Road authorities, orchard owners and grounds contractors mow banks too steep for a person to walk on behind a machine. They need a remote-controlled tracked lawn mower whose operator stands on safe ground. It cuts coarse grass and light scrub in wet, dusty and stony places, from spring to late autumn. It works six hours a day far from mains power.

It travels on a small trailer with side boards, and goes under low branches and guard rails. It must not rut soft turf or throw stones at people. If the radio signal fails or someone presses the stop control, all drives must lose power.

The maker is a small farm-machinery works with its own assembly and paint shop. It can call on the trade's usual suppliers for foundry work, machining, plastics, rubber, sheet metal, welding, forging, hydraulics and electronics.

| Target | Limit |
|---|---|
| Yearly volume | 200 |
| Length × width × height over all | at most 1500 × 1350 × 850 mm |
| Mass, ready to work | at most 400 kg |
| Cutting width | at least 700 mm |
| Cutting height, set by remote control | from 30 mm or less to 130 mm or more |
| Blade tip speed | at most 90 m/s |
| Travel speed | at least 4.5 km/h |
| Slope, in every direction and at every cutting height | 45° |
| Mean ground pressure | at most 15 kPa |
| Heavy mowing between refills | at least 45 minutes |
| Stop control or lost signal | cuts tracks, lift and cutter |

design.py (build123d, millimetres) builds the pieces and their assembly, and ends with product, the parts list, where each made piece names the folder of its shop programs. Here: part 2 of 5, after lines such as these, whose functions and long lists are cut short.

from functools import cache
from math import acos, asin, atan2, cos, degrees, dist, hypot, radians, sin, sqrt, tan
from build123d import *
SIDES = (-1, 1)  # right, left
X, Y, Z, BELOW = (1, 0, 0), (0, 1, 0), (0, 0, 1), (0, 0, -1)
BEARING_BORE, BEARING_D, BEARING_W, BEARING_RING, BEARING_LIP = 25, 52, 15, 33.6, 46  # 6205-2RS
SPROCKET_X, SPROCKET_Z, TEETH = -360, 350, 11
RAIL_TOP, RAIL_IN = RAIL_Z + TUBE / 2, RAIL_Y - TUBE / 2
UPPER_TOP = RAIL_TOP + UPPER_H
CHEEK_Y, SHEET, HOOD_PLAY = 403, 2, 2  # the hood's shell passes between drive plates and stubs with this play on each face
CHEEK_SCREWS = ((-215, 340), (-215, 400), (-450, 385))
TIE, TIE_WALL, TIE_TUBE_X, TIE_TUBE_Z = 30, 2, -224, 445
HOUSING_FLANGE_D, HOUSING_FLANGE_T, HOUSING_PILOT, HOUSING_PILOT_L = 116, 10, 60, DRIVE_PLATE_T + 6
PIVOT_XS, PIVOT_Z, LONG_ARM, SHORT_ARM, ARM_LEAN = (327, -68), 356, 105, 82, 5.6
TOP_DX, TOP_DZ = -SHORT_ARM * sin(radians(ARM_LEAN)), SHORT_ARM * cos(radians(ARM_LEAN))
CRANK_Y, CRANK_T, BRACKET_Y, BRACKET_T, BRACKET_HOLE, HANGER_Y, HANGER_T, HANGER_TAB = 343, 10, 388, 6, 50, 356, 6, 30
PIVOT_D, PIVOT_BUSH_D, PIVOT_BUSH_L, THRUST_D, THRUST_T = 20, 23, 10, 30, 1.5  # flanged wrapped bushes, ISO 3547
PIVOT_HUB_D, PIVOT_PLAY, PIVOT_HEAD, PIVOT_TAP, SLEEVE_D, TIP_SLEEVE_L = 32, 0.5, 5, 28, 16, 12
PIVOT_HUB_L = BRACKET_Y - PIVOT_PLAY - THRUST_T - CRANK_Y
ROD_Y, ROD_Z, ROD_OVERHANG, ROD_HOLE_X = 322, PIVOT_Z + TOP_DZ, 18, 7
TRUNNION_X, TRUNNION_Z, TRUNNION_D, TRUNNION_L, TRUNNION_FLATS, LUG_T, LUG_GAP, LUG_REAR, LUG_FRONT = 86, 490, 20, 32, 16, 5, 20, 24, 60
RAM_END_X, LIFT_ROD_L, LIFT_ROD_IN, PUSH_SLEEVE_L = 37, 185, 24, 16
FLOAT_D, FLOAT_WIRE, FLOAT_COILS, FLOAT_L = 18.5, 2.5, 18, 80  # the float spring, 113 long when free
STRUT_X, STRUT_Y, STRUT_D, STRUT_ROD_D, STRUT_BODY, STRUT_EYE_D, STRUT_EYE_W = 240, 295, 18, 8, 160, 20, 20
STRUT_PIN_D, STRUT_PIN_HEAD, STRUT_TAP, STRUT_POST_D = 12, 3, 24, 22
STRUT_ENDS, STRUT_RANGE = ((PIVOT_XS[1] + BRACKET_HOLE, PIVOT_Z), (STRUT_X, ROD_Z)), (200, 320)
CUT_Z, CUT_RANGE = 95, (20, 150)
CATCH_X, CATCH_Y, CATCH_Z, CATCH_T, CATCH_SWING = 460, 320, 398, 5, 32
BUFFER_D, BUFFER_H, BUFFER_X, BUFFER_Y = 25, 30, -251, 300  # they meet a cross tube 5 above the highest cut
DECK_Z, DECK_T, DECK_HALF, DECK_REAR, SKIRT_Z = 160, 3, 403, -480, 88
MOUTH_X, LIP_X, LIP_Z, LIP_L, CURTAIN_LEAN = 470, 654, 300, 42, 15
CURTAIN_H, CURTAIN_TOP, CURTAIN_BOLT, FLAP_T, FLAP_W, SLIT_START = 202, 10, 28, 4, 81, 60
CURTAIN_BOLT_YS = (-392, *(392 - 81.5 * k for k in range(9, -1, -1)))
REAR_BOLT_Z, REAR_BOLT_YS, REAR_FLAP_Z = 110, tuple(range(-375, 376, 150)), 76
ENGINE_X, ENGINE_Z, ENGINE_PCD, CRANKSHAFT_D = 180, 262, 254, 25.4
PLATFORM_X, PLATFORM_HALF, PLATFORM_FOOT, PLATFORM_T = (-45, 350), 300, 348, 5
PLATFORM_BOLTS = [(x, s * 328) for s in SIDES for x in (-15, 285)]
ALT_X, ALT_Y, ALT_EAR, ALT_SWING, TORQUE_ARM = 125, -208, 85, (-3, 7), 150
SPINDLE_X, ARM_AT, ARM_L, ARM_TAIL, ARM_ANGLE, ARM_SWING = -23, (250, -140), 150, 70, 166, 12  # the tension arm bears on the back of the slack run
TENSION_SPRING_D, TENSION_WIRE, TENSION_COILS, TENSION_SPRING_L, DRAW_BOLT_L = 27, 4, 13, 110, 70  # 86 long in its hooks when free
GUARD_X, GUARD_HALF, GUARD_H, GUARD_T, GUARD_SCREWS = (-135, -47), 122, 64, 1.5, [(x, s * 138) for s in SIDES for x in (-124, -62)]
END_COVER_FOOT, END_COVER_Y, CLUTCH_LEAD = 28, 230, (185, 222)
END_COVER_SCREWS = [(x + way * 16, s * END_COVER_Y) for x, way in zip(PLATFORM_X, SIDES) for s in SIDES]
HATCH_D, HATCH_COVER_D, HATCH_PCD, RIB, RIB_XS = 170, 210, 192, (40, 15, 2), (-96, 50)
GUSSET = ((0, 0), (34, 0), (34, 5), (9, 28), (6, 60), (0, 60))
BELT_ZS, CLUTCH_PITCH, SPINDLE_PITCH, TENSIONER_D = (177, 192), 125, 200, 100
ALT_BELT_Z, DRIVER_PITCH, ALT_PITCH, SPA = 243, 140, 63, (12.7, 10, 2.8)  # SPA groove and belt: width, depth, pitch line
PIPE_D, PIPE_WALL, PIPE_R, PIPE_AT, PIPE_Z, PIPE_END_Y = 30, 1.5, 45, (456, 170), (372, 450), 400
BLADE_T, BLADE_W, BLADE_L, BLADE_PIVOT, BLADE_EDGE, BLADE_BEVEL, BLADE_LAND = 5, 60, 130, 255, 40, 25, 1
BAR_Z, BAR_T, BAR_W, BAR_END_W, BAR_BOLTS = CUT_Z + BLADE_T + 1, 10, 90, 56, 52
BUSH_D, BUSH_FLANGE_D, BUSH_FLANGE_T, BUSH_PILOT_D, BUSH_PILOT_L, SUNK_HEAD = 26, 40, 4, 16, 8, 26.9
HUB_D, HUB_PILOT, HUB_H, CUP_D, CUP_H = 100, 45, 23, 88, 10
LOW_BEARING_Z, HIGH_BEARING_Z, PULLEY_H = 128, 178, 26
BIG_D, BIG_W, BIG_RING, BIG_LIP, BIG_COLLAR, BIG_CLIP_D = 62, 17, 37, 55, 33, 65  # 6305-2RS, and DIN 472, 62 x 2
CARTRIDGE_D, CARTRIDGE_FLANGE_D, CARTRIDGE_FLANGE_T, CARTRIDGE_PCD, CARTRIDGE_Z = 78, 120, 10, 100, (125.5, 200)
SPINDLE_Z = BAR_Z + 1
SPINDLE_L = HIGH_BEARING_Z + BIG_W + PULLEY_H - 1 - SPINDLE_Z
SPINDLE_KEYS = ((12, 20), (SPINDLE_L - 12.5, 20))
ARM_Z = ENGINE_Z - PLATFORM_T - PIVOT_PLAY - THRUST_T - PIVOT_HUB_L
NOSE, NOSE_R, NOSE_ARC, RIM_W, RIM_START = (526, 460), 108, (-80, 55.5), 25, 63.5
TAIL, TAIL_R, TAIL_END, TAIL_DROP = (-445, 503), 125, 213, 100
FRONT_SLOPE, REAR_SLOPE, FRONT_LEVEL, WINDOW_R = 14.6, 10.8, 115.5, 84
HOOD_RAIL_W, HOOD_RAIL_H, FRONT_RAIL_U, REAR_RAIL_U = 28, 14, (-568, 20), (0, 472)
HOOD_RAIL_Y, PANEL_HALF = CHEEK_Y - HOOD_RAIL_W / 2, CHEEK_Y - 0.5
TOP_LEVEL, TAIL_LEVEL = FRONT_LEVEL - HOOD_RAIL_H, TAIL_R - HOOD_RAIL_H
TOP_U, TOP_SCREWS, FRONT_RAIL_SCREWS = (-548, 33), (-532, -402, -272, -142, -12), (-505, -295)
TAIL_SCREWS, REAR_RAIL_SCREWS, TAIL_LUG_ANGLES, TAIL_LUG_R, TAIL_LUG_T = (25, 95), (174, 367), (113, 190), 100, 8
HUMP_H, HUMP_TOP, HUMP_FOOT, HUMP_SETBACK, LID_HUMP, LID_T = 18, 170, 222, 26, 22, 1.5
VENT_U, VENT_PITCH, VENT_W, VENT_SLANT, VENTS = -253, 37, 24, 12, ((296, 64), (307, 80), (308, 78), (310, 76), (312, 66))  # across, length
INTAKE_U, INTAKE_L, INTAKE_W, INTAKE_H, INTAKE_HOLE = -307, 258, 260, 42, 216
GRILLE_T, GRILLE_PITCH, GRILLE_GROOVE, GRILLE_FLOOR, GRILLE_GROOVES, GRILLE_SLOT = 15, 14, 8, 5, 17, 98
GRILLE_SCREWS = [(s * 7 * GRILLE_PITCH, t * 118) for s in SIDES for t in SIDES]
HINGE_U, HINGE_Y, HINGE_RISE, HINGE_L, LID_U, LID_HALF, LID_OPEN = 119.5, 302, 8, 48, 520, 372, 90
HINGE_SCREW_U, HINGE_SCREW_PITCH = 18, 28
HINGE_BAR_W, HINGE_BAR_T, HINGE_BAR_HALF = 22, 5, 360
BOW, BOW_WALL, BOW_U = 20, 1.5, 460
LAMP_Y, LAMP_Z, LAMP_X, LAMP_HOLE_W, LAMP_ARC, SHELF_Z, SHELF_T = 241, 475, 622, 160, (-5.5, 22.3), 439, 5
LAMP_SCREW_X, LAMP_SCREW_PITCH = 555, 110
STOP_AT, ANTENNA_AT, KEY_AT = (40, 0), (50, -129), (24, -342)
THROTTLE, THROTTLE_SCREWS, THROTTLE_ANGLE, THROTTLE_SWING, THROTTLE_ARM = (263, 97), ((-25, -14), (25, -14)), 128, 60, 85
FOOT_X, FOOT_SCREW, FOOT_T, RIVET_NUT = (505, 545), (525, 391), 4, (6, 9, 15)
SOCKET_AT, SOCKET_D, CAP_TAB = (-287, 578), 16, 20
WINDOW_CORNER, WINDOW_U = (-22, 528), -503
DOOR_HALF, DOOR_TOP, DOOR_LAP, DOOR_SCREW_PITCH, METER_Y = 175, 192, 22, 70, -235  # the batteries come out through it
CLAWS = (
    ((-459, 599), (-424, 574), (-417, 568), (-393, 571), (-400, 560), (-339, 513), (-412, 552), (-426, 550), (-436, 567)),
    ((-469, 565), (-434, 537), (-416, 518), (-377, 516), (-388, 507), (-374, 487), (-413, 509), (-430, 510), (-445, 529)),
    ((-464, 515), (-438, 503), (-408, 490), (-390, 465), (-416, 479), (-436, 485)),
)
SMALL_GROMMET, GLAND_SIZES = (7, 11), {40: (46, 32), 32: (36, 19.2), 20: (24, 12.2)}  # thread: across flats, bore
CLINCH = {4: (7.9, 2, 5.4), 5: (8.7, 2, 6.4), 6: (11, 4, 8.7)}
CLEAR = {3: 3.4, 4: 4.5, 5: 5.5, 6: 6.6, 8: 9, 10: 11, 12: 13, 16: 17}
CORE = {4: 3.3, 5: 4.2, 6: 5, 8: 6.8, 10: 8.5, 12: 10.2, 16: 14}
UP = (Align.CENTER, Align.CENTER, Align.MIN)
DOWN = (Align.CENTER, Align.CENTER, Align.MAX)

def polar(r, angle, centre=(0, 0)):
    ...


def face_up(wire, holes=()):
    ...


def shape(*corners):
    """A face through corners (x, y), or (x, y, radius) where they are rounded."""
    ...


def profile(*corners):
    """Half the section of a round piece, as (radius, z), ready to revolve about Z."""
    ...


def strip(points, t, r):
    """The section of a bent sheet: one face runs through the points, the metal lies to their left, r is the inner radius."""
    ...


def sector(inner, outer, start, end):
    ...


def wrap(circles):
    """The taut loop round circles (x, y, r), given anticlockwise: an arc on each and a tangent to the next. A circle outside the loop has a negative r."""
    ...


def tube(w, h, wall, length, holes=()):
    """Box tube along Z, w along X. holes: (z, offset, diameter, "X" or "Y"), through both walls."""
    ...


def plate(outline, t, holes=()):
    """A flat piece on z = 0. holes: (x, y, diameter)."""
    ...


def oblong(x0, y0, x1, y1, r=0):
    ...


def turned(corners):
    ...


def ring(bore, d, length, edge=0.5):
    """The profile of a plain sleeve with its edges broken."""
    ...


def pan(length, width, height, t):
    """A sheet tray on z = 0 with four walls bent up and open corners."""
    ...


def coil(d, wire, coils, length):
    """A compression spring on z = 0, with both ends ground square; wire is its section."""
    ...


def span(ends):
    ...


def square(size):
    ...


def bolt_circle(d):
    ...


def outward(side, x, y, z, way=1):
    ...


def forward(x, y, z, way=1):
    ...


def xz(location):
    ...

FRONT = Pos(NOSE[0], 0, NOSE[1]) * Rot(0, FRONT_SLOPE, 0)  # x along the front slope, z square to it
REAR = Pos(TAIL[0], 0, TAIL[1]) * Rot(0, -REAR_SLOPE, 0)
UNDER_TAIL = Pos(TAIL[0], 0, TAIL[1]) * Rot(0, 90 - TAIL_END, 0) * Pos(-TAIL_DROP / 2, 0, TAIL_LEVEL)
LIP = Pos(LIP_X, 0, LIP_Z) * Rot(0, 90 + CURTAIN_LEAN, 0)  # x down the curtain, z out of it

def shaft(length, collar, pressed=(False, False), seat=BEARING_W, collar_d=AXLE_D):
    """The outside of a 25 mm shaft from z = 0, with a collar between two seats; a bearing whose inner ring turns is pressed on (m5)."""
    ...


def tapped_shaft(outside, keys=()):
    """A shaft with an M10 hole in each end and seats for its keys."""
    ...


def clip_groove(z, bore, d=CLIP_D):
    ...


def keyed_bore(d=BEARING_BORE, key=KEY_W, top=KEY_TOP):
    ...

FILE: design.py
def headed_pin(d, length, head, head_t):
    """The outside of a pin whose end bears on z = 0, where a screw draws it tight."""
    r = d / 2 - 0.02
    return [(0, 0), (r - 0.5, 0), (r, 0.5), (r, length), (head / 2, length), (head / 2, length + head_t - 1), (head / 2 - 1, length + head_t), (0, length + head_t)]


def tapped_pin(outside, d, depth):
    drilled = depth + d / 2
    return turned([*outside[1:], (0, drilled + 0.3 * CORE[d]), (CORE[d] / 2, drilled), (CORE[d] / 2, depth), (d / 2, depth), (d / 2, 0)])


PIVOT_HUB = ring(PIVOT_BUSH_D, PIVOT_HUB_D, PIVOT_HUB_L)
PIVOT_POST = headed_pin(PIVOT_D, PIVOT_HUB_L + 2 * (THRUST_T + PIVOT_PLAY), THRUST_D, PIVOT_HEAD)
TIP_SLEEVE = ring(10.2, SLEEVE_D - 0.1, TIP_SLEEVE_L, 0.3)
TOP_SLEEVE_L, TOP_COLLAR = CRANK_Y - ROD_Y + TIE / 2 + 0.5, CRANK_Y - ROD_Y - TIE / 2 - 0.5
TOP_SLEEVE = [(5.4, 0), (10.7, 0), (11, 0.3), (11, TOP_COLLAR), (SLEEVE_D / 2 - 0.05, TOP_COLLAR), *ring(10.2, SLEEVE_D - 0.1, TOP_SLEEVE_L, 0.3)[3:]]


def make_pivot_hub():
    """Welded into a crank or the tension arm, and then reamed for a bush at each end."""
    return turned(PIVOT_HUB)


def make_pivot_bush():
    a, b = PIVOT_D / 2, PIVOT_BUSH_D / 2 + 0.02
    return turned([(a, THRUST_T), (THRUST_D / 2, THRUST_T), (THRUST_D / 2, 0), (b, 0), (b, -PIVOT_BUSH_L), (a, -PIVOT_BUSH_L)])


def make_pivot_post():
    return tapped_pin(PIVOT_POST, 12, PIVOT_TAP)


def make_tip_sleeve():
    return turned(TIP_SLEEVE)


def make_top_sleeve():
    return turned(TOP_SLEEVE)


TIE_ROD_X, TIE_ROD_L = PIVOT_XS[1] + TOP_DX - ROD_OVERHANG, PIVOT_XS[0] - PIVOT_XS[1] + 2 * ROD_OVERHANG
TIE_ROD_HOLES = [(z, 0, SLEEVE_D, "X") for z in (ROD_OVERHANG, TIE_ROD_L - ROD_OVERHANG)]
STRUT_HOLES = [(x - TIE_ROD_X, 0, CLEAR[8], "X") for x in (ROD_HOLE_X, STRUT_X)]


def make_tie_rod():
    """The gas strut's pin passes through the inner wall, and is screwed against the outer one."""
    with BuildPart() as part:
        add(tube(TIE, TIE, TIE_WALL, TIE_ROD_L, TIE_ROD_HOLES + STRUT_HOLES))
        with Locations(forward(TIE / 2, 0, STRUT_HOLES[1][0])):
            Hole(STRUT_PIN_D / 2, 2 * TIE_WALL)
    return part.part


def make_trunnion_lug():
    foot = ROD_Z + TIE / 2 - TRUNNION_Z
    return plate(shape((-LUG_REAR, foot), (LUG_FRONT, foot), (LUG_FRONT, 19, 22), (-LUG_REAR, 19, 22)), LUG_T, [(0, 0, TRUNNION_D + 0.2)])


TRUNNION = [(0, 0), (TRUNNION_D / 2 - 1, 0), (TRUNNION_D / 2 - 0.05, 1), (TRUNNION_D / 2 - 0.05, TRUNNION_L - 1), (TRUNNION_D / 2 - 1, TRUNNION_L), (0, TRUNNION_L)]
PUSH_SLEEVE, ROD_BORE, FLAT_W = ring(12.5, 18, PUSH_SLEEVE_L, 0.3), 12.5, LUG_GAP - 1


def make_trunnion():
    """Slides on the lift rod. The deck's weight holds it against the push sleeve, whose two nuts level the deck; a hump lifts it off, against the float spring."""
    with BuildPart() as part:
        revolve(profile(*TRUNNION), Axis.Z)
        with Locations((0, 0, TRUNNION_L / 2)):
            Cylinder(ROD_BORE / 2, 2 * TRUNNION_D, rotation=(0, 90, 0), mode=Mode.SUBTRACT)
            with Locations(*((s * (TRUNNION_FLATS + TRUNNION_D) / 2, 0) for s in SIDES)):
                Box(TRUNNION_D, TRUNNION_D, FLAT_W, mode=Mode.SUBTRACT)
    return part.part


def make_push_sleeve():
    return turned(PUSH_SLEEVE)


def make_float_spring():
    return coil(FLOAT_D, Circle(FLOAT_WIRE / 2), FLOAT_COILS - 1, FLOAT_L)


STRUT_L, STRUT_PIN_Y = dist(*STRUT_ENDS), ROD_Y + TIE / 2 - TIE_WALL
STRUT_PIN = headed_pin(STRUT_PIN_D, STRUT_PIN_Y - STRUT_Y + STRUT_EYE_W / 2 + 1, STRUT_D, STRUT_PIN_HEAD)
STRUT_POST_L, STRUT_POST_FLOOR = BRACKET_Y - ROD_Y + TIE / 2, BRACKET_Y - STRUT_PIN_Y
STRUT_POST = [*ring(CLEAR[8], STRUT_POST_D, STRUT_POST_L)[:5], (STRUT_PIN_D / 2 + 0.5, STRUT_POST_L), (STRUT_PIN_D / 2, STRUT_POST_L - 0.5), (STRUT_PIN_D / 2, STRUT_POST_FLOOR),
              (CLEAR[8] / 2, STRUT_POST_FLOOR), (CLEAR[8] / 2, 0.5)]


def make_strut_pin():
    return tapped_pin(STRUT_PIN, 8, STRUT_TAP)


def make_strut_post():
    """Reaches in from the rear bracket, past the crank, and holds the strut's lower pin."""
    return turned(STRUT_POST)


def strut_half(corners):
    """Along Z from its eye, whose axis is Y."""
    with BuildPart() as part:
        revolve(profile(*corners), Axis.Z)
        Cylinder(STRUT_EYE_D / 2, STRUT_EYE_W, rotation=(90, 0, 0))
        Cylinder(STRUT_PIN_D / 2 + 0.05, STRUT_EYE_W, rotation=(90, 0, 0), mode=Mode.SUBTRACT)
    return part.part


def make_strut_cylinder():
    bore = STRUT_ROD_D / 2 + 0.05
    return strut_half([(0, 0), (6, 0), (6, 18), (STRUT_D / 2, 18, 2), (STRUT_D / 2, STRUT_BODY, 2), (bore, STRUT_BODY), (bore, 22), (0, 22)])


def make_strut_rod():
    return strut_half([(0, 0), (6, 0), (6, 20), (STRUT_ROD_D / 2, 20), (STRUT_ROD_D / 2, STRUT_BODY + 18), (0, STRUT_BODY + 18)])


def make_actuator_case():
    """Along Z from its rear eye, with the gear case and the motor above the tube."""
    with BuildPart() as part:
        extrude(Plane.YZ * shape((-11, -11, 11), (11, -11, 11), (11, 18), (-11, 18)), amount=LUG_GAP / 2 - 0.5, both=True)
        extrude(Plane.XY.offset(17) * oblong(-20, -20, 20, 62, 18), amount=37)
        with Locations((0, 0, 54)):
            Cylinder(17, 118, align=UP)
        with Locations((0, 41, 54)):
            Cylinder(19, 95, align=UP)
        with Locations((0, 0, 20)):
            Cylinder(10.05, 160, align=UP, mode=Mode.SUBTRACT)
        Cylinder(5.05, 40, rotation=(0, 90, 0), mode=Mode.SUBTRACT)
    return part.part


def make_actuator_ram():
    return turned([(0, -180), (10, -180), (10, -1), (9, 0), (6, 0), (6, -28), (0, -28)])


def make_hanger():
    """Its tab stands in a slot of the deck, and its eye has 3 of play each way along the tip sleeve."""
    foot, tab = DECK_Z - PIVOT_Z, HANGER_TAB / 2
    return plate(shape((-38, foot), (-tab, foot), (-tab, foot - DECK_T), (tab, foot - DECK_T), (tab, foot), (38, foot), (15, 17, 14), (-15, 17, 14)), HANGER_T, [(0, 0, SLEEVE_D + 0.2)])


def make_gusset():
    """Stiffens a hanger sideways, and passes the rail at the highest cut."""
    return plate(shape(*GUSSET), HANGER_T)


def make_buffer():
    return turned([(0, -10), (3, -10), (3, 0), (BUFFER_D / 2, 0), (BUFFER_D / 2, BUFFER_H, 3), (0, BUFFER_H)])


# ---------------------------------------------------------------- deck and cutter

LIP_END = xz(LIP * Pos(LIP_L, 0, 0))
MOUTH_ANGLE = degrees(atan2(LIP_Z - DECK_Z, LIP_X - MOUTH_X))
HATCH_ANGLES, BUFFERS = range(45, 360, 90), [(BUFFER_X, s * BUFFER_Y) for s in SIDES]


def make_deck_top():
    """One sheet: the rear wall, which like the sides reaches 7 below the blades; the top, the rising mouth, and the lip that carries the curtain."""
    with BuildPart() as part:
        section = strip([LIP_END, (LIP_X, LIP_Z), (MOUTH_X, DECK_Z), (DECK_REAR, DECK_Z), (DECK_REAR, SKIRT_Z)], DECK_T, DECK_T)
        extrude(Plane.XZ * section, amount=DECK_HALF, both=True)
        with BuildSketch(Plane.XY.offset(DECK_Z)):
            with Locations((SPINDLE_X, 0)):
                Circle(CARTRIDGE_D / 2 + 0.25)
                with Locations(*bolt_circle(CARTRIDGE_PCD)):
                    Circle(CLEAR[8] / 2)
            with Locations(*PLATFORM_BOLTS):
                Circle(CLEAR[10] / 2)
            with Locations((ENGINE_X, 0)):
                Circle(HATCH_D / 2)
            with Locations(*GUARD_SCREWS, *END_COVER_SCREWS, *(polar(HATCH_PCD / 2, a, (ENGINE_X, 0)) for a in HATCH_ANGLES), *BUFFERS):
                Circle(CLINCH[6][2] / 2)
            with Locations(*((x - LONG_ARM, s * (HANGER_Y + HANGER_T / 2)) for s in SIDES for x in PIVOT_XS)):
                Rectangle(HANGER_TAB + 0.4, HANGER_T + 0.4)
            with Locations(*((CATCH_X - 16, s * CATCH_Y) for s in SIDES)):
                Circle(CLEAR[16] / 2)
        extrude(amount=-DECK_T, mode=Mode.SUBTRACT)
        with Locations(*(LIP * Pos(CURTAIN_BOLT, y) for y in CURTAIN_BOLT_YS), *(forward(DECK_REAR, y, REAR_BOLT_Z, -1) for y in REAR_BOLT_YS)):
            Cylinder(CLINCH[6][2] / 2, DECK_T, align=DOWN, mode=Mode.SUBTRACT)
    return part.part


def make_deck_side():
    under, knee = DECK_Z - DECK_T, (MOUTH_X + DECK_T * tan(radians(MOUTH_ANGLE / 2)), DECK_Z - DECK_T)
    return plate(shape((DECK_REAR + DECK_T, SKIRT_Z), (500, SKIRT_Z, 40), (*polar(190, MOUTH_ANGLE, knee), 3), (*knee, 2 * DECK_T),
                       (DECK_REAR + DECK_T, under, DECK_T)), DECK_T)


def make_deck_rib():  # one on each side of the spindle
    return tube(*RIB, 2 * (DECK_HALF - DECK_T))


def make_hatch():  # opens the way to the crankshaft's bolt, and lets the belts pass under the clutch
    return plate(Circle(HATCH_COVER_D / 2), DECK_T, [(*polar(HATCH_PCD / 2, a), CLEAR[6]) for a in HATCH_ANGLES])


def make_curtain():
    """Ten flaps; each slit ends in a hole so that it doesn't tear on."""
    with BuildPart() as part:
        with BuildSketch():
            add(oblong(CURTAIN_TOP, -DECK_HALF, CURTAIN_TOP + CURTAIN_H, DECK_HALF, 2))
            with Locations(*((CURTAIN_BOLT, y) for y in CURTAIN_BOLT_YS)):
                Circle(CLEAR[6] / 2, mode=Mode.SUBTRACT)
            with Locations(*((CURTAIN_TOP + SLIT_START, k * FLAP_W) for k in range(-4, 5))):
                Circle(4, mode=Mode.SUBTRACT)
                Rectangle(CURTAIN_H, 2.5, align=(Align.MIN, Align.CENTER), mode=Mode.SUBTRACT)
        extrude(amount=FLAP_T)
    return part.part


def make_rear_flap():
    return plate(oblong(-DECK_HALF, REAR_FLAP_Z - REAR_BOLT_Z, DECK_HALF, 14, 3), FLAP_T, [(y, 0, CLEAR[6]) for y in REAR_BOLT_YS])


def make_flap_strip():
    return plate(oblong(-DECK_HALF + 8, -12, DECK_HALF - 8, 12, 3), DECK_T, [(y, 0, CLEAR[6]) for y in REAR_BOLT_YS])


def hat(half, foot, height, t):
    """The section of a strap or bridge, from the underside of its feet; half and height are taken inside."""
    return strip([(-foot, 0), (-half, 0), (-half, height), (half, height), (half, 0), (foot, 0)], t, t)


TENSIONER, ARM_HOOK = polar(ARM_L, ARM_ANGLE, ARM_AT), polar(-ARM_TAIL, ARM_ANGLE, ARM_AT)
ARM_HOLE, DRAW_EYE, HOOK_R = 7, (8, 18, 9), (TENSION_SPRING_D - TENSION_WIRE) / 2  # the eye of a DIN 444 M8 bolt: bore, outside, thickness
SPRING_LINE = ARM_Z + CRANK_T / 2


def make_platform():
    """Carries the engine and the alternator, and guards the belts under them."""
    height = ENGINE_Z - DECK_Z
    with BuildPart() as part:
        extrude(Plane.YZ.offset(PLATFORM_X[0]) * hat(PLATFORM_HALF - PLATFORM_T, PLATFORM_FOOT, height - PLATFORM_T, PLATFORM_T), amount=span(PLATFORM_X), dir=(1, 0, 0))
        with BuildSketch():
            with Locations((ENGINE_X, 0)):
                Circle(85)
                with Locations(*bolt_circle(ENGINE_PCD)):
                    Circle(CLEAR[8] / 2)
                with Locations((TORQUE_ARM, 0)):
                    Circle(CLEAR[10] / 2)
            with Locations((ALT_X + ALT_EAR, ALT_Y)):  # the alternator swings about its front ear
                Circle(CLEAR[8] / 2)
                for r, width in ((ALT_EAR, 72), (2 * ALT_EAR, CLEAR[8] + 0.6)):
                    near, far = (Vector(*polar(r, 180 + angle)) for angle in ALT_SWING)
                    SlotCenterPoint((near + far) / 2, far, width)
            with Locations(*PLATFORM_BOLTS):
                Circle(CLEAR[10] / 2)
            with Locations(ARM_AT):
                Circle(CLEAR[12] / 2)
        extrude(amount=height, mode=Mode.SUBTRACT)
        with Locations(outward(-1, ARM_HOOK[0], PLATFORM_HALF, SPRING_LINE - DECK_Z)):
            Hole(CLEAR[8] / 2, PLATFORM_T)
    return part.part


def make_belt_guard():
    """Covers the spindle's pulley, behind the platform."""
    rear, front, t = *GUARD_X, GUARD_T
    with BuildPart() as part:
        extrude(Plane.YZ.offset(rear + 2 * t) * hat(GUARD_HALF, GUARD_HALF + 28, GUARD_H, t), amount=front - rear - 2 * t, dir=X)
        extrude(Plane.XZ * strip([(rear, 1), (rear, GUARD_H), (front, GUARD_H)], t, t), amount=GUARD_HALF - 2 * t, both=True)
        with Locations(*GUARD_SCREWS):
            Hole(CLEAR[6] / 2)
    return part.part


def end_cover(vents, notches=(), holes=()):
    """Closes one end of the platform; x points away from it, and its slots let the belts cool. notches: (half width, height); holes: (y, z, diameter)."""
    with BuildPart() as part:
        extrude(Plane.XZ * strip([(0, ENGINE_Z - DECK_Z), (0, 0), (END_COVER_FOOT, 0)], GUARD_T, GUARD_T), amount=PLATFORM_HALF, both=True)
        with Locations(*((END_COVER_SCREWS[-1][0] - PLATFORM_X[1], s * END_COVER_Y) for s in SIDES)):
            Hole(CLEAR[6] / 2)
        with BuildSketch(Plane.YZ):
            with Locations(*((s * y, (ENGINE_Z - DECK_Z) / 2) for s in SIDES for y in vents)):
                SlotOverall(60, 5, rotation=90)
        extrude(amount=GUARD_T, mode=Mode.SUBTRACT)
        for half, height in notches:
            Box(3 * END_COVER_FOOT, 2 * half, height, align=UP, mode=Mode.SUBTRACT)
        for y, z, d in holes:
            with Locations(forward(0, y, z)):
                Cylinder(d / 2, GUARD_T, align=UP, mode=Mode.SUBTRACT)
    return part.part


def make_front_cover():
    return end_cover(range(110, 281, 15))


def make_rear_cover():
    return end_cover(range(205, 281, 15), [(GUARD_HALF, GUARD_H), (GUARD_HALF + 32, 6)], [(-CLUTCH_LEAD[0], CLUTCH_LEAD[1] - DECK_Z, SMALL_GROMMET[1])])


CARTRIDGE = [(BIG_LIP / 2, CARTRIDGE_Z[0]), (CARTRIDGE_D / 2 - 1, CARTRIDGE_Z[0]), (CARTRIDGE_D / 2, CARTRIDGE_Z[0] + 1), (CARTRIDGE_D / 2, DECK_Z), (CARTRIDGE_FLANGE_D / 2, DECK_Z),
             (CARTRIDGE_FLANGE_D / 2, DECK_Z + CARTRIDGE_FLANGE_T - 1), (CARTRIDGE_FLANGE_D / 2 - 1, DECK_Z + CARTRIDGE_FLANGE_T), (CARTRIDGE_D / 2, DECK_Z + CARTRIDGE_FLANGE_T),
             (CARTRIDGE_D / 2, CARTRIDGE_Z[1] - 1), (CARTRIDGE_D / 2 - 1, CARTRIDGE_Z[1]), (BIG_D / 2 + 0.5, CARTRIDGE_Z[1]), (BIG_D / 2, CARTRIDGE_Z[1] - 0.5),
             *clip_groove(HIGH_BEARING_Z + BIG_W, BIG_D, BIG_CLIP_D), (BIG_D / 2, LOW_BEARING_Z), (BIG_LIP / 2, LOW_BEARING_Z)]


def make_spindle_housing():
    """Its bearings stand 50 apart, and bear a tilt of 580 N m: more than bends the blade bar."""
    with BuildPart() as part:
        revolve(profile(*CARTRIDGE), Axis.Z)
        with Locations(*((x, y, DECK_Z) for x, y in bolt_circle(CARTRIDGE_PCD))):
            Cylinder(4, CARTRIDGE_FLANGE_T, align=UP, mode=Mode.SUBTRACT)
    return part.part


SPINDLE = shaft(SPINDLE_L, (LOW_BEARING_Z + BIG_W - SPINDLE_Z, HIGH_BEARING_Z - SPINDLE_Z), (True, True), BIG_W, BIG_COLLAR)
SPINDLE_SPACER = ring(BEARING_BORE + 0.2, 32, LOW_BEARING_Z - BAR_Z - HUB_H, 0.3)
BEARING_SPACER = ring(BIG_LIP, BIG_D - 0.2, HIGH_BEARING_Z - LOW_BEARING_Z - BIG_W, 0.3)
BLADE_HUB = [(BEARING_BORE / 2 + 0.5, 0), (HUB_PILOT / 2 - 1, 0), (HUB_PILOT / 2, 1), (HUB_PILOT / 2, BAR_T), (HUB_D / 2 - 1, BAR_T), (HUB_D / 2, BAR_T + 1), (HUB_D / 2, HUB_H + CUP_H - 1),
             (HUB_D / 2 - 1, HUB_H + CUP_H), (CUP_D / 2, HUB_H + CUP_H), (CUP_D / 2, HUB_H), (BEARING_BORE / 2 + 0.5, HUB_H), (BEARING_BORE / 2, HUB_H - 0.5), (BEARING_BORE / 2, 0.5)]
BUSH_TOP = BAR_Z - CUT_Z + BUSH_PILOT_L
BLADE_BUSH = [(SUNK_HEAD / 2, -BUSH_FLANGE_T), (BUSH_FLANGE_D / 2 - 2, -BUSH_FLANGE_T), (BUSH_FLANGE_D / 2, 2 - BUSH_FLANGE_T), (BUSH_FLANGE_D / 2, 0), (BUSH_D / 2, 0), (BUSH_D / 2, BAR_Z - CUT_Z),
              (BUSH_PILOT_D / 2, BAR_Z - CUT_Z), (BUSH_PILOT_D / 2, BUSH_TOP - 0.5), (BUSH_PILOT_D / 2 - 0.5, BUSH_TOP), (6.1, BUSH_TOP), (6.1, SUNK_HEAD / 2 - 6.1 - BUSH_FLANGE_T)]


def make_spindle():
    return tapped_shaft(SPINDLE, SPINDLE_KEYS)

def make_bearing_spacer():
    return turned(BEARING_SPACER)


def make_spindle_spacer():
    return turned(SPINDLE_SPACER)


def make_blade_hub():
    """Its cup runs round the housing and keeps grass off the bearing."""
    with BuildPart() as part:
        revolve(profile(*BLADE_HUB), Axis.Z)
        extrude(keyed_bore(), amount=HUB_H, mode=Mode.SUBTRACT)
        with Locations(*square(BAR_BOLTS)):
            Hole(5)
    return part.part


def make_blade_bar():
    end, a, b = BLADE_PIVOT + BAR_END_W / 2, BAR_W / 2, BAR_END_W / 2
    outline = shape((-end, -b, 20), (-50, -a, 100), (50, -a, 100), (end, -b, 20), (end, b, 20), (50, a, 100), (-50, a, 100), (-end, b, 20))
    return plate(outline, BAR_T, [(0, 0, HUB_PILOT + 0.4), *((x, y, CLEAR[10]) for x, y in square(BAR_BOLTS)), *((s * BLADE_PIVOT, 0, BUSH_PILOT_D + 0.2) for s in SIDES)])


def make_blade():
    """Swings back from stones. Both edges are bevelled, so it cuts either way round."""
    half = BLADE_W / 2
    reach = (BLADE_T - BLADE_LAND) / tan(radians(BLADE_BEVEL))
    outline = shape((-22, -22, 22), (BLADE_EDGE - 25, -22 + 0.7, 20), (BLADE_EDGE, -half), (BLADE_L, -half), (BLADE_L, half), (BLADE_EDGE, half), (BLADE_EDGE - 25, 22 - 0.7, 20), (-22, 22, 20))
    with BuildPart() as part:
        add(plate(outline, BLADE_T, [(0, 0, BUSH_D + 0.4)]))
        for s in SIDES:
            extrude(Plane.YZ * shape((s * half, BLADE_LAND), (s * half, BLADE_T), (s * (half - reach), BLADE_T)), amount=BLADE_L, both=True, mode=Mode.SUBTRACT)
    return part.part


def make_blade_bush():
    """Piloted in the bar, so that its screw takes no shear. The head is sunk in it, and both stay 3 above the skirt's edge."""
    return turned(BLADE_BUSH)


# ---------------------------------------------------------------- engine, alternator and belts

def vee(pitch, *levels):
    """A pulley's rim from below: at each level an SPA groove that the belt fills, with room under it."""
    width, depth, line = SPA
    r, lean = pitch / 2 + line, tan(radians(19))
    foot = width / 2 - (depth + 2) * lean
    grooves = [corner for z in levels for corner in ((r, z - width / 2), (r - depth - 2, z - foot), (r - depth - 2, z + foot), (r, z + width / 2))]
    return [(r, levels[0] - width / 2 - 3), *grooves, (r, levels[-1] + width / 2 + 3)]


def v_belt(pulleys):
    width, depth, line = SPA
    path = wrap([(x, y, pitch / 2) for x, y, pitch in pulleys])
    way, foot = path.tangent_at(0), width / 2 - depth * tan(radians(19))
    section = shape((line, -width / 2), (line, width / 2), (line - depth, foot), (line - depth, -foot))
    with BuildPart() as part:
        sweep(Plane(path.position_at(0), x_dir=(way.Y, -way.X, 0), z_dir=-way) * section, path)
    return part.part


def make_cutter_belt():
    return v_belt([(ENGINE_X, 0, CLUTCH_PITCH), (SPINDLE_X, 0, SPINDLE_PITCH), (*TENSIONER, -TENSIONER_D - 2 * SPA[2])])


def make_alternator_belt():
    return v_belt([(ENGINE_X, 0, DRIVER_PITCH), (ALT_X, ALT_Y, ALT_PITCH)])


def make_engine_block():
    """Vertical-shaft V-twin, from the middle of its mounting face: sump, crankcase, finned barrels, heads and valve covers."""
    with BuildPart() as part:
        revolve(profile((0, 0), (135, 0), (135, 14), (122, 20), (132, 70), (132, 183), (0, 183)), Axis.Z)
        for angle in (-45, 45):
            with Locations(Rot(0, 0, angle) * Pos(0, 0, 128) * Rot(0, 90, 0)):
                Cylinder(46, 200, align=UP)
                with Locations(*((0, 0, r) for r in range(138, 200, 12))):
                    Box(106, 118, 4)
                with Locations((0, 0, 216)):
                    Box(106, 126, 36)
            extrude(Plane.XY.offset(80) * Rot(0, 0, angle) * shape((230, -54), (258, -54, 4), (274, -34, 4), (274, 34, 4), (258, 54, 4), (230, 54)), amount=94)
        with Locations((-125, 0, 60)):
            Cylinder(34, 60, rotation=(0, 90, 0))  # oil filter
        with Locations((-110, -65, 45)):
            Cylinder(8, 30, rotation=(0, 90, 0))  # earth stud
        with Locations((0, 0, 30)):
            Cylinder(105, 130, align=UP, mode=Mode.SUBTRACT)
        Hole(16.05)
        with Locations(*bolt_circle(ENGINE_PCD)):
            Cylinder(4, 15, align=UP, mode=Mode.SUBTRACT)
    return part.part


def make_engine_shroud():
    """Fan housing with its screen, the wings over the barrels, the air cleaner ahead, the starter and the fuel pump."""
    with BuildPart() as part:
        revolve(profile((0, 183), (168, 183), (168, 292, 22), (105, 292), (100, 303), (0, 303)), Axis.Z)
        for angle in (-45, 45):
            extrude(Plane.XY.offset(183) * Rot(0, 0, angle) * oblong(80, -62, 222, 62, 24), amount=72, taper=6)
        extrude(Plane.XZ * shape((120, 214), (266, 214, 8), (266, 262, 12), (120, 300)), amount=82, both=True)
        with Locations((-95, 148, 60)):
            Cylinder(36, 130, align=UP)
        extrude(Plane.XY.offset(150) * shape((-100, 136), (-155, 150, 10), (-150, 180, 10), (-100, 165)), amount=40)  # oil filler
        with Locations((-110, -150, 236)):
            Box(52, 40, 48)
        with Locations((0, 0, 183)):
            Cylinder(124, 92, align=UP, mode=Mode.SUBTRACT)
        with BuildSketch(Plane.XY.offset(303)):
            with PolarLocations(68, 18):
                SlotOverall(48, 9)
        extrude(amount=-30, mode=Mode.SUBTRACT)
    return part.part


def make_oil_cap():
    return turned([(0, 0), (9, 0), (9, 46), (21, 46, 3), (21, 66, 8), (0, 66)])


def make_silencer():
    """Lies across ahead of the engine, on two pipes from the heads; its outlet rises on the left."""
    with BuildPart() as part:
        with Locations(Pos(290, 0, 42) * Rot(90, 0, 0)):
            Cylinder(42, 400)
        fillet(part.edges().filter_by(GeomType.CIRCLE), 8)
        for s in SIDES:
            port = Rot(0, 0, s * 45) * Pos(216, -s * 63, 128)
            with BuildLine() as pipe:
                FilletPolyline(port.position, (port * Pos(0, -s * 70, 0)).position, (287, s * 59, 60), radius=24)
            with BuildSketch(Plane(pipe.line @ 0, z_dir=pipe.line % 0)):
                Circle(14)
            sweep(path=pipe.line)
        with Locations((PIPE_AT[0] - ENGINE_X, PIPE_AT[1], 50)):
            Cylinder(PIPE_D / 2, PIPE_Z[0] - ENGINE_Z - 50, align=UP)
            Cylinder(PIPE_D / 2 - PIPE_WALL, PIPE_Z[0], align=UP, mode=Mode.SUBTRACT)
    return part.part


def make_tail_pipe():
    """Leads the exhaust out through the left window, at every height of cut."""
    with BuildPart() as part:
        with BuildLine() as path:
            FilletPolyline((0, 0, 0), (0, 0, span(PIPE_Z)), (0, PIPE_END_Y - PIPE_AT[1], span(PIPE_Z)), radius=PIPE_R)
        with BuildSketch():
            Circle(PIPE_D / 2)
            Circle(PIPE_D / 2 - PIPE_WALL, mode=Mode.SUBTRACT)
        sweep(path=path.line)
    return part.part


def make_pipe_clamp():
    """A sleeve over the butt joint of silencer and tail pipe."""
    with BuildPart() as part:
        Cylinder(PIPE_D / 2 + 1, 40)
        with Locations(*((-PIPE_D / 2 - 4, 0, s * 11) for s in SIDES)):
            Box(12, 26, 12)  # its bolts and barrels
        Hole(PIPE_D / 2)
    return part.part


def make_crankshaft():
    """With its flywheel, and a 1 in shaft with a 1/4 in key and a 7/16-20 UNF hole."""
    with BuildPart() as part:
        revolve(profile((5.55, -83), (CRANKSHAFT_D / 2, -83), (CRANKSHAFT_D / 2, -8), (16, -8), (16, 30.2), (60, 30.2), (60, 159.8), (16, 159.8), (16, 200), (120, 200), (120, 245), (0, 245), (0, -50), (5.55, -50)), Axis.Z)
        with Locations((CRANKSHAFT_D / 2, 0, -45)):
            Box(5.6, 6.35, 66)
    return part.part


def on_crankshaft(corners):
    with BuildPart() as part:
        revolve(profile(*corners), Axis.Z)
        extrude(keyed_bore(CRANKSHAFT_D, 6.35, 15.8), amount=ENGINE_Z, mode=Mode.SUBTRACT)
    return part.part


def make_engine_pulley():
    rim = vee(DRIVER_PITCH, ALT_BELT_Z)
    return on_crankshaft([(0, 232), (24, 232), (24, 240), (52, 240), (52, rim[0][1]), *rim, (52, rim[-1][1]), (52, 246), (24, 246), (24, ENGINE_Z - 8), (0, ENGINE_Z - 8)])


def make_clutch_rotor():
    rim = vee(CLUTCH_PITCH, *BELT_ZS)
    return on_crankshaft([(0, 176), (44, 176), (44, rim[0][1]), *rim, (30, rim[-1][1]), (30, 203.5), (74, 203.5), (74, 210), (22, 210), (22, 232), (0, 232)])


def make_clutch_field():
    """The coil and brake stand still: the rubber-bushed eye of the torque arm is pushed over a pin."""
    with BuildPart() as part:
        revolve(profile((22.05, 210.3), (75, 210.3), (75, 229), (22.05, 229)), Axis.Z)
        extrude(Plane.XY.offset(217) * oblong(60, -14, TORQUE_ARM + 14, 14, 8), amount=6)
        with Locations((TORQUE_ARM, 0, 217)):
            Cylinder(5, 6, align=UP, mode=Mode.SUBTRACT)
    return part.part


def make_spindle_pulley():
    """Dished, so that the belts pull in line with the upper bearing."""
    rim, low = vee(SPINDLE_PITCH, *BELT_ZS), HIGH_BEARING_Z + BIG_W
    with BuildPart() as part:
        revolve(profile((0, low), (17.5, low), (17.5, low + 8), (84, low + 8), (84, rim[0][1]), *rim, (90, rim[-1][1]), (86, low + 13), (24, low + 13), (24, low + PULLEY_H), (0, low + PULLEY_H)), Axis.Z)
        extrude(keyed_bore(), amount=ENGINE_Z, mode=Mode.SUBTRACT)
    return part.part


def make_tension_arm():
    return plate(face_up(wrap([(ARM_L, 0, 13), (0, 0, 26), (-ARM_TAIL, 0, 9.5), (0, 0, 26)])), CRANK_T, [(0, 0, PIVOT_HUB_D + 0.2), (ARM_L, 0, 10), (-ARM_TAIL, 0, ARM_HOLE)])


TENSION_HUB_Z = BELT_ZS[0] - 5


def make_tension_pulley():
    low, high, r = BELT_ZS[0] - 10, BELT_ZS[1] + 10, TENSIONER_D / 2
    return turned([(11.05, TENSION_HUB_Z + 4), (r - 3, TENSION_HUB_Z + 4), (r - 3, low), (r, low), (r, high), (r - 3, high), (r - 3, high - 9), (11.05, high - 9)])


def make_tension_hub():
    top = BELT_ZS[1] + 1.2
    return turned([(5.1, TENSION_HUB_Z), (14, TENSION_HUB_Z), (14, TENSION_HUB_Z + 3.8), (11, TENSION_HUB_Z + 3.8), (11, top), (14, top), (14, ARM_Z), (5.1, ARM_Z)])


def make_tension_spring():
    """Along Z, from the inside of one hook to the inside of the other."""
    reach, wire = HOOK_R - TENSION_WIRE / 2, Circle(TENSION_WIRE / 2)
    low, high = reach + HOOK_R, TENSION_SPRING_L - reach - HOOK_R
    with BuildPart() as part:
        with BuildLine() as path:
            Helix((high - low) / TENSION_COILS, high - low, HOOK_R, center=(0, 0, low))
        sweep(Plane.XZ * Pos(HOOK_R, low) * wire, path.line, is_frenet=True)
        for start, way in ((low, -1), (high, 1)):
            with BuildLine(Plane.XZ) as hook:
                Line((HOOK_R, start), (HOOK_R, start + way * HOOK_R))
                CenterArc((0, start + way * HOOK_R), HOOK_R, 0, way * 180)
            sweep(Pos(HOOK_R, 0, start) * wire, hook.line)
            with Locations((HOOK_R, 0, start)):
                Sphere(TENSION_WIRE / 2 + 0.2)
    return part.part


def make_draw_bolt():
    """From its eye along -Z."""
    with BuildPart() as part:
        Cylinder(4, DRAW_BOLT_L, align=DOWN)
        Cylinder(DRAW_EYE[1] / 2, DRAW_EYE[2], rotation=(0, 90, 0))
        Cylinder(DRAW_EYE[0] / 2, DRAW_EYE[2], rotation=(0, 90, 0), mode=Mode.SUBTRACT)
    return part.part


def make_alternator_case():
    with BuildPart() as part:
        revolve(profile((8.55, 0), (60, 0), (65, 20), (65, 55), (63, 55), (63, 80), (65, 80), (65, 135, 14), (0, 135), (0, 110), (45, 110), (45, 25), (8.55, 25)), Axis.Z)
        for s in SIDES:
            extrude(shape((s * 50, -26), (s * (ALT_EAR + 12), -10, 8), (s * (ALT_EAR + 12), 10, 8), (s * 50, 26)), amount=14)
            with Locations((s * ALT_EAR, 0)):
                Hole(4)
        with Locations((-65, 0, 45), (-65, 0, 110)):
            Cylinder(6, 24, rotation=(0, 90, 0))  # earth and plus studs
        with BuildSketch(Plane.XY.offset(135)):
            with PolarLocations(42, 12):
                SlotOverall(18, 6)
        extrude(amount=-26, mode=Mode.SUBTRACT)
    return part.part


def make_alternator_rotor():
    rim = vee(ALT_PITCH, ALT_BELT_Z - ENGINE_Z)
    return turned([(0, rim[0][1]), *rim, (8.5, rim[-1][1]), (8.5, 25.2), (44.5, 25.2), (44.5, 109.8), (0, 109.8)])


# ---------------------------------------------------------------- hood

def on_front(u, level):
    return xz(FRONT * Pos(u, 0, level))


def on_rear(u, level):
    return xz(REAR * Pos(u, 0, level))


THROTTLE_PLACE = REAR * Pos(THROTTLE[0], CHEEK_Y + SHEET, THROTTLE[1]) * Rot(90, 0, 0)  # z points into the hood
RAIL_SCREWS = [*(on_front(u, FRONT_LEVEL - HOOD_RAIL_H / 2) for u in FRONT_RAIL_SCREWS), *(on_rear(u, TAIL_R - HOOD_RAIL_H / 2) for u in REAR_RAIL_SCREWS)]
LUG_SCREWS = [polar(TAIL_LUG_R, a, TAIL) for a in TAIL_LUG_ANGLES]


def seam():
    """Where band and cheek are butt-welded: the window's slanted edge, run on to the top."""
    low = on_front(WINDOW_U, WINDOW_R)
    top = Axis((WINDOW_CORNER[0], 0, WINDOW_CORNER[1]), (low[0] - WINDOW_CORNER[0], 0, low[1] - WINDOW_CORNER[1])).intersect(Plane(FRONT * Pos(0, 0, FRONT_LEVEL)))
    return low, (top.X, top.Z)


def make_cheek_band():
    """Runs round the nose and over the engine window."""
    with BuildSketch() as band:
        with BuildLine():
            nose = CenterArc(NOSE, NOSE_R + SHEET, NOSE_ARC[0], RIM_START - NOSE_ARC[0])
            window = CenterArc(NOSE, WINDOW_R, -55, 145 - FRONT_SLOPE)
            Polyline(nose @ 1, on_front(FRONT_RAIL_U[1] + 2, FRONT_LEVEL), *seam()[::-1], window @ 1)
            Polyline(window @ 0, (540, 370), (FOOT_X[0], 364), (FOOT_X[0], UPPER_TOP), ((nose @ 0).X, UPPER_TOP), nose @ 0)
        make_face()
    return plate(band.sketch, SHEET, [(*RAIL_SCREWS[1], CLEAR[5])])


def cheek(holes=()):
    """A round tail with three claw slots. holes: (x, z, diameter)."""
    apex = Axis((FRONT * Pos(0, 0, FRONT_LEVEL)).position, FRONT.x_axis.direction).intersect(Plane(REAR * Pos(0, 0, TAIL_R)))
    tail_end, notch = polar(TAIL_R, TAIL_END, TAIL), HOUSING_FLANGE_D / 2 + 3
    with BuildSketch() as outline:
        with BuildLine():
            tail = CenterArc(TAIL, TAIL_R, 90 + REAR_SLOPE, TAIL_END - 90 - REAR_SLOPE)
            Polyline(tail @ 1, (tail_end[0] + (tail_end[1] - UPPER_TOP) * tan(radians(TAIL_END - 180)), UPPER_TOP), (-86, UPPER_TOP), (-66, 412), WINDOW_CORNER, seam()[1], (apex.X, apex.Z), tail @ 0)
        make_face()
        add(shape((SPROCKET_X - notch, UPPER_TOP - 1), (SPROCKET_X + notch, UPPER_TOP - 1), (SPROCKET_X + notch, SPROCKET_Z + notch, notch), (SPROCKET_X - notch, SPROCKET_Z + notch, notch)), mode=Mode.SUBTRACT)
        for claw in CLAWS:
            add(shape(*((*p, 0.6) for p in claw)), mode=Mode.SUBTRACT)
    return plate(outline.sketch, SHEET, [*((*p, CLEAR[5]) for p in (RAIL_SCREWS[0], *RAIL_SCREWS[2:], *LUG_SCREWS)), *((*p, 8) for p in CHEEK_SCREWS), *holes])


def make_right_cheek():
    return cheek()


def make_left_cheek():
    return cheek([*((*xz(THROTTLE_PLACE * Pos(*p)), CLINCH[5][2]) for p in THROTTLE_SCREWS), (*SOCKET_AT, SOCKET_D + 0.3)])


def make_hood_foot():  # stands on the upper rail; its slot takes up the frame's tolerance
    with BuildPart() as part:
        with BuildSketch():
            add(oblong(-span(FOOT_X) / 2, 0, span(FOOT_X) / 2, CHEEK_Y - RAIL_IN + 2, 1))
            with Locations((0, CHEEK_Y - FOOT_SCREW[1])):
                SlotCenterToCenter(2 * HOOD_PLAY, CLEAR[6], rotation=90, mode=Mode.SUBTRACT)
        extrude(amount=FOOT_T)
    return part.part


def make_shim():
    """Dropped in from above, between cheek and drive plate."""
    with BuildPart() as part:
        with BuildSketch():
            add(oblong(-12, -12, 28, 12, 3))
            with Locations((-12, 0)):
                SlotCenterToCenter(24, 7, mode=Mode.SUBTRACT)
        extrude(amount=HOOD_PLAY)
    return part.part


def make_charging_socket():
    """With its rubber cap on, and the cap's tab hanging down."""
    with BuildPart() as part:
        revolve(profile((0, -20), (SOCKET_D / 2, -20), (SOCKET_D / 2, 0), (12.5, 0), (12.5, 6, 2), (0, 6)), Axis.Z)
        extrude(oblong(0, -4, CAP_TAB, 4, 3), amount=3)
    return part.part


def make_nose():
    """Rolled after the lamp openings are cut."""
    with BuildPart() as part:
        extrude(sector(NOSE_R - SHEET, NOSE_R, *NOSE_ARC), amount=CHEEK_Y, both=True)
        for s in SIDES:
            extrude(Pos(0, 0, s * LAMP_Y) * sector(NOSE_R - 10, NOSE_R + 10, *LAMP_ARC), amount=LAMP_HOLE_W / 2, both=True, mode=Mode.SUBTRACT)
    return part.part


def make_nose_rim():
    with BuildPart() as part:
        extrude(sector(NOSE_R, NOSE_R + SHEET, NOSE_ARC[0], RIM_START), amount=RIM_W)
    return part.part


def make_lamp_shelf():
    front = NOSE[0] + sqrt((NOSE_R - SHEET) ** 2 - (NOSE[1] - SHELF_Z) ** 2)
    return plate(shape((LAMP_SCREW_X - 10, -68, 6), (front, -68), (front, 68), (LAMP_SCREW_X - 10, 68, 6)), SHELF_T, [(LAMP_SCREW_X, s * LAMP_SCREW_PITCH / 2, 5) for s in SIDES])


def make_hood_bow():
    return tube(BOW, BOW, BOW_WALL, 2 * CHEEK_Y)


def hump(half, height=HUMP_H, t=SHEET):
    """The section of hood top and lid, from their upper face."""
    return strip([(half, 0), (HUMP_FOOT, 0), (HUMP_TOP, height), (-HUMP_TOP, height), (-HUMP_FOOT, 0), (-half, 0)], t, t)


def make_hood_top():
    front, back = TOP_U[1], TOP_U[1] - HUMP_SETBACK
    with BuildPart() as part:
        extrude(Plane.YZ.offset(TOP_U[0]) * hump(PANEL_HALF), amount=span(TOP_U), dir=(1, 0, 0))
        with BuildSketch():
            with Locations((INTAKE_U, 0)):
                RectangleRounded(INTAKE_HOLE, INTAKE_HOLE, 12)
            for s in SIDES:
                for k, (y, length) in enumerate(VENTS):
                    with Locations((VENT_U + k * VENT_PITCH, s * y)):
                        RectangleRounded(VENT_W, length, 5, rotation=-s * VENT_SLANT)
                with Locations(*((u, s * HOOD_RAIL_Y) for u in TOP_SCREWS)):
                    Circle(CLINCH[5][2] / 2)
            add(oblong(back, -HUMP_TOP, front, HUMP_TOP))
        extrude(amount=2 * HUMP_H, both=True, mode=Mode.SUBTRACT)
        for s in SIDES:
            extrude(Face(Wire.make_polygon([(front, s * HUMP_FOOT, 0), (front, s * HUMP_TOP, HUMP_H), (back, s * HUMP_TOP, HUMP_H)])), amount=2 * SHEET, both=True, mode=Mode.SUBTRACT)
    return part.part


def hump_cap(height, rise=HUMP_H, t=SHEET):
    drop = t * tan(atan2(rise, HUMP_FOOT - HUMP_TOP) / 2)
    return plate(shape((drop - HUMP_FOOT, 0, 0.5), (HUMP_FOOT - drop, 0, 0.5), (HUMP_TOP - drop, height, SHEET), (drop - HUMP_TOP, height, SHEET)), SHEET)


def make_hump_front():
    """The facet on which the hump runs down to the nose."""
    return hump_cap(hypot(HUMP_H, HUMP_SETBACK))


def make_hump_end():  # closes the hump at the back of the lid
    return hump_cap(LID_HUMP, LID_HUMP, LID_T)


def make_intake_box():
    """Drawn upside down, as it is bent."""
    with BuildPart() as part:
        add(pan(INTAKE_L, INTAKE_W, INTAKE_H, SHEET))
        with BuildSketch():
            RectangleRounded(INTAKE_HOLE + 10, INTAKE_HOLE, 12)
            with Locations(*GRILLE_SCREWS):
                Circle(CLINCH[4][2] / 2)
        extrude(amount=SHEET, mode=Mode.SUBTRACT)
    return part.part


GRILLE_XS = [(k - (GRILLE_GROOVES - 1) / 2) * GRILLE_PITCH for k in range(GRILLE_GROOVES)]
GRILLE_SLOT_Y = GRILLE_SLOT / 2 + 6


def make_grille():
    """Eighteen ribs across, with air slots in the grooves between them."""
    with BuildPart() as part:
        Box(INTAKE_L - 4, INTAKE_W - 4, GRILLE_T, align=UP)
        with Locations(*((x, 0, GRILLE_FLOOR) for x in GRILLE_XS)):
            Box(GRILLE_GROOVE, INTAKE_W, GRILLE_T, align=UP, mode=Mode.SUBTRACT)
        with BuildSketch():
            with Locations(*((x, s * GRILLE_SLOT_Y) for x in GRILLE_XS[1:-1] for s in SIDES)):
                SlotOverall(GRILLE_SLOT, 6, rotation=90)
            with Locations(*GRILLE_SCREWS):
                Circle(CLEAR[4] / 2)
        extrude(amount=GRILLE_T, mode=Mode.SUBTRACT)
    return part.part


def hood_rail(ends, top_screws, side_screws):
    """Tapped from both sides, so that one rail serves left and right."""
    with BuildPart() as part:
        with Locations((ends[0], 0, 0)):
            Box(span(ends), HOOD_RAIL_W, HOOD_RAIL_H, align=(Align.MIN, Align.CENTER, Align.MIN))
        with Locations(*((u, 0) for u in top_screws)):
            Hole(CLEAR[5] / 2)
        with Locations(*((u, 0, HOOD_RAIL_H / 2) for u in side_screws)):
            Cylinder(2.5, HOOD_RAIL_W, rotation=(90, 0, 0), mode=Mode.SUBTRACT)
    return part.part


def make_front_rail():
    return hood_rail(FRONT_RAIL_U, TOP_SCREWS, FRONT_RAIL_SCREWS)


def make_rear_rail():
    return hood_rail(REAR_RAIL_U, TAIL_SCREWS, REAR_RAIL_SCREWS)


HINGE_SCREW_YS = [s * HINGE_Y + t * HINGE_SCREW_PITCH / 2 for s in SIDES for t in SIDES]


def hinge_screws(way):
    return [(HINGE_U + way * HINGE_SCREW_U, y) for y in HINGE_SCREW_YS]


def make_hinge_bar():
    """Takes the hinges' screws, and spreads their torque over the sheet."""
    return plate(oblong(-HINGE_BAR_W / 2, -HINGE_BAR_HALF, HINGE_BAR_W / 2, HINGE_BAR_HALF, 2), HINGE_BAR_T, [(0, y, 5) for y in HINGE_SCREW_YS])


def make_lid():
    """It laps over the hood's top; under the front edge of its hump there is 20 of room for the fingers."""
    with BuildPart() as part:
        extrude(Plane.YZ.offset(HINGE_U + 1.5) * hump(LID_HALF, LID_HUMP, LID_T), amount=LID_U - HINGE_U - 1.5, dir=(1, 0, 0))
        with Locations(*hinge_screws(1)):
            Hole(CLEAR[5] / 2)
    return part.part


TAIL_TURN, DOOR_SCREWS = TAIL_END - REAR_SLOPE, [(s * DOOR_SCREW_PITCH / 2, t * (DOOR_HALF + DOOR_LAP / 2)) for s in SIDES for t in SIDES]


def make_tail():
    """About the tail's centre, x along the rear slope. It carries the switches above, and the door, meter and vents below."""
    end, corner = polar(TAIL_LEVEL, TAIL_TURN), (-TAIL_LEVEL * tan(radians(TAIL_TURN - 90) / 2), TAIL_LEVEL)
    with BuildPart() as part:
        extrude(Plane.XZ * strip([(HINGE_U - 1.5, TAIL_LEVEL), corner, polar(TAIL_DROP, TAIL_TURN + 90, end)], SHEET, TAIL_LEVEL - SHEET), amount=PANEL_HALF, both=True)
        extrude(Plane.XZ * sector(TAIL_LEVEL / 2, 2 * TAIL_LEVEL, DOOR_TOP - REAR_SLOPE, 270), amount=DOOR_HALF, both=True, mode=Mode.SUBTRACT)
        with BuildSketch(Plane.XY.offset(TAIL_LEVEL)):
            with Locations(STOP_AT, KEY_AT):
                Circle(11.15)
            with Locations(ANTENNA_AT):
                Circle(3.25)
            with Locations(*hinge_screws(-1)):
                Circle(CLEAR[5] / 2)
            with Locations(*((u, s * HOOD_RAIL_Y) for s in SIDES for u in TAIL_SCREWS)):
                Circle(CLINCH[5][2] / 2)
        extrude(amount=-SHEET, mode=Mode.SUBTRACT)
        with BuildSketch(Plane(REAR.inverse() * UNDER_TAIL)):
            with Locations((0, METER_Y)):
                Rectangle(27, 46)
            with Locations(*((0, s * y) for s in SIDES for y in range(280, 361, 20))):
                SlotOverall(60, 8)
            with Locations(*DOOR_SCREWS):
                Circle(CLINCH[5][2] / 2)
        extrude(amount=-SHEET, mode=Mode.SUBTRACT)
    return part.part


def make_door():  # lies on the tail's flat and follows its curve
    turn, half = TAIL_END - DOOR_TOP + 6, DOOR_HALF + DOOR_LAP
    corner = (TAIL_DROP / 2 + TAIL_LEVEL * tan(radians(turn / 2)), 0)
    with BuildPart() as part:
        extrude(Plane.XZ * strip([(-TAIL_DROP / 2, 0), corner, polar(corner[0] - TAIL_DROP / 2, -turn, corner)], SHEET, TAIL_LEVEL), amount=half, both=True)
        with BuildSketch():
            with GridLocations(1, 20, 1, 15):
                SlotOverall(60, 8)
            with Locations(*DOOR_SCREWS):
                Circle(CLEAR[5] / 2)
        extrude(amount=SHEET, mode=Mode.SUBTRACT)
    return part.part


def make_tail_lug():
    return plate(sector(TAIL_LUG_R - 10, TAIL_LEVEL - SHEET, -7, 7), TAIL_LUG_T, [(TAIL_LUG_R, 0, 5)])


def hinge_leaf(way, knuckles):
    """About the pin, which lies along Y; way is 1 for the leaf on the lid."""
    with BuildPart() as part:
        extrude(Plane.XY.offset(-HINGE_RISE) * oblong(way * 7.5, -HINGE_L / 2, way * 26, HINGE_L / 2, 2), amount=4)
        with Locations(*((way * HINGE_SCREW_U, s * HINGE_SCREW_PITCH / 2) for s in SIDES)):
            Hole(CLEAR[5] / 2)
        for y, length in knuckles:
            with Locations((0, y, 0)):
                Cylinder(7, length, rotation=(90, 0, 0))
                with Locations((way * 5, 0, -HINGE_RISE)):
                    Box(8, length, 6, align=UP)
    return part.part


def make_hinge_base():
    with BuildPart() as part:
        add(hinge_leaf(-1, [(-18, 12), (18, 12)]))
        Cylinder(3, HINGE_L, rotation=(90, 0, 0))
        with Locations((-9.5, 0, -HINGE_RISE)):
            Box(4, 12, HINGE_RISE, align=UP)  # stop
    return part.part


def make_hinge_leaf():
    with BuildPart() as part:
        add(hinge_leaf(1, [(0, 23.6)]))
        with Locations((2, 0, 4)):
            Box(4, 12, 7, align=UP)  # heel, which meets the stop
        Cylinder(3, HINGE_L, rotation=(90, 0, 0), mode=Mode.SUBTRACT)
    return part.part


def make_lid_pad():
    return turned([(0, -3), (4.2, -3), (5, 0), (0, 0)])


def make_lamp_body():
    """A 6 in LED bar, from the middle of its face, with cooling ribs and a foot."""
    foot = SHELF_Z + SHELF_T - LAMP_Z
    with BuildPart() as part:
        extrude(Plane.YZ * oblong(-78, -23, 78, 23, 4), amount=-50)
        with Locations(*((-50, y, 0) for y in range(-66, 67, 12))):
            Box(28, 6, 50, mode=Mode.SUBTRACT)
        extrude(Plane.YZ * oblong(-70, -14, 70, 14, 3), amount=-3, mode=Mode.SUBTRACT)
        extrude(Plane.XY.offset(foot) * oblong(LAMP_SCREW_X - LAMP_X - 8, -64, -12, 64, 4), amount=3)
        with Locations((-24, 0, foot)):
            Box(20, 110, 10, align=UP)
        with Locations(*((LAMP_SCREW_X - LAMP_X, s * LAMP_SCREW_PITCH / 2) for s in SIDES)):
            Hole(CLEAR[5] / 2)
    return part.part


def make_lamp_lens():
    with BuildPart() as part:
        extrude(Plane.YZ * oblong(-70, -14, 70, 14, 3), amount=-3)
        with Locations(*((9, y, 0) for y in (-51, -17, 17, 51))):
            Sphere(11, mode=Mode.SUBTRACT)
    return part.part


def make_throttle_case():
    """Lies on the cheek, with z pointing in; the lever swings between the ends of its slot."""
    with BuildPart() as part:
        extrude(oblong(-34, -24, 34, 26, 3), amount=-9)
        with BuildSketch(Plane.XY.offset(-3)):
            Circle(10)
            add(sector(1, 60, THROTTLE_ANGLE - THROTTLE_SWING, THROTTLE_ANGLE))
            for angle in (THROTTLE_ANGLE - THROTTLE_SWING, THROTTLE_ANGLE):
                Rectangle(60, 10, rotation=angle, align=(Align.MIN, Align.CENTER))
            Circle(3, mode=Mode.SUBTRACT)
        extrude(amount=-3, mode=Mode.SUBTRACT)
        with Locations(*THROTTLE_SCREWS):
            Hole(CLEAR[5] / 2)
        with Locations(*((x, y, -9) for x, y in ((-26, 18), (26, 18), (-26, 2), (26, 2)))):
            Cylinder(3, 3, align=UP, mode=Mode.SUBTRACT)
        with Locations((0, 0, -9)):
            Cone(3, 5, 2, align=DOWN)  # the pivot's rivet
    return part.part


def make_throttle_lever():
    with BuildPart() as part:
        with BuildSketch():
            Circle(9)
            Rectangle(THROTTLE_ARM - 14, 10, align=(Align.MIN, Align.CENTER))
            Circle(3, mode=Mode.SUBTRACT)
        extrude(amount=1.5, both=True)
    return part.part


def make_throttle_knob():
    with BuildPart() as part:
        revolve(profile((0, -22), (16, -22, 15), (16, 22, 15), (0, 22)), Axis.Z)
        with Locations((-14, 0)):
            Box(4, 40, 50, align=(Align.MAX, Align.CENTER, Align.CENTER), mode=Mode.SUBTRACT)
    return part.part


def panel_switch(top):
    """A 22 mm switch: what stands above the panel, and its neck. The contact block that screws on behind is a piece of its own."""
    with BuildPart() as part:
        revolve(profile((0, -SHEET), (11, -SHEET), (11, 0), *top), Axis.Z)
    return part.part


def make_stop_button():
    return panel_switch([(15, 0), (15, 8), (10, 8), (10, 20), (14, 20), (20, 28), (20, 34, 3), (0, 34)])


def make_stop_collar():
    return turned([(15, 0), (26, 0), (26, 2), (18, 10), (15, 10)])
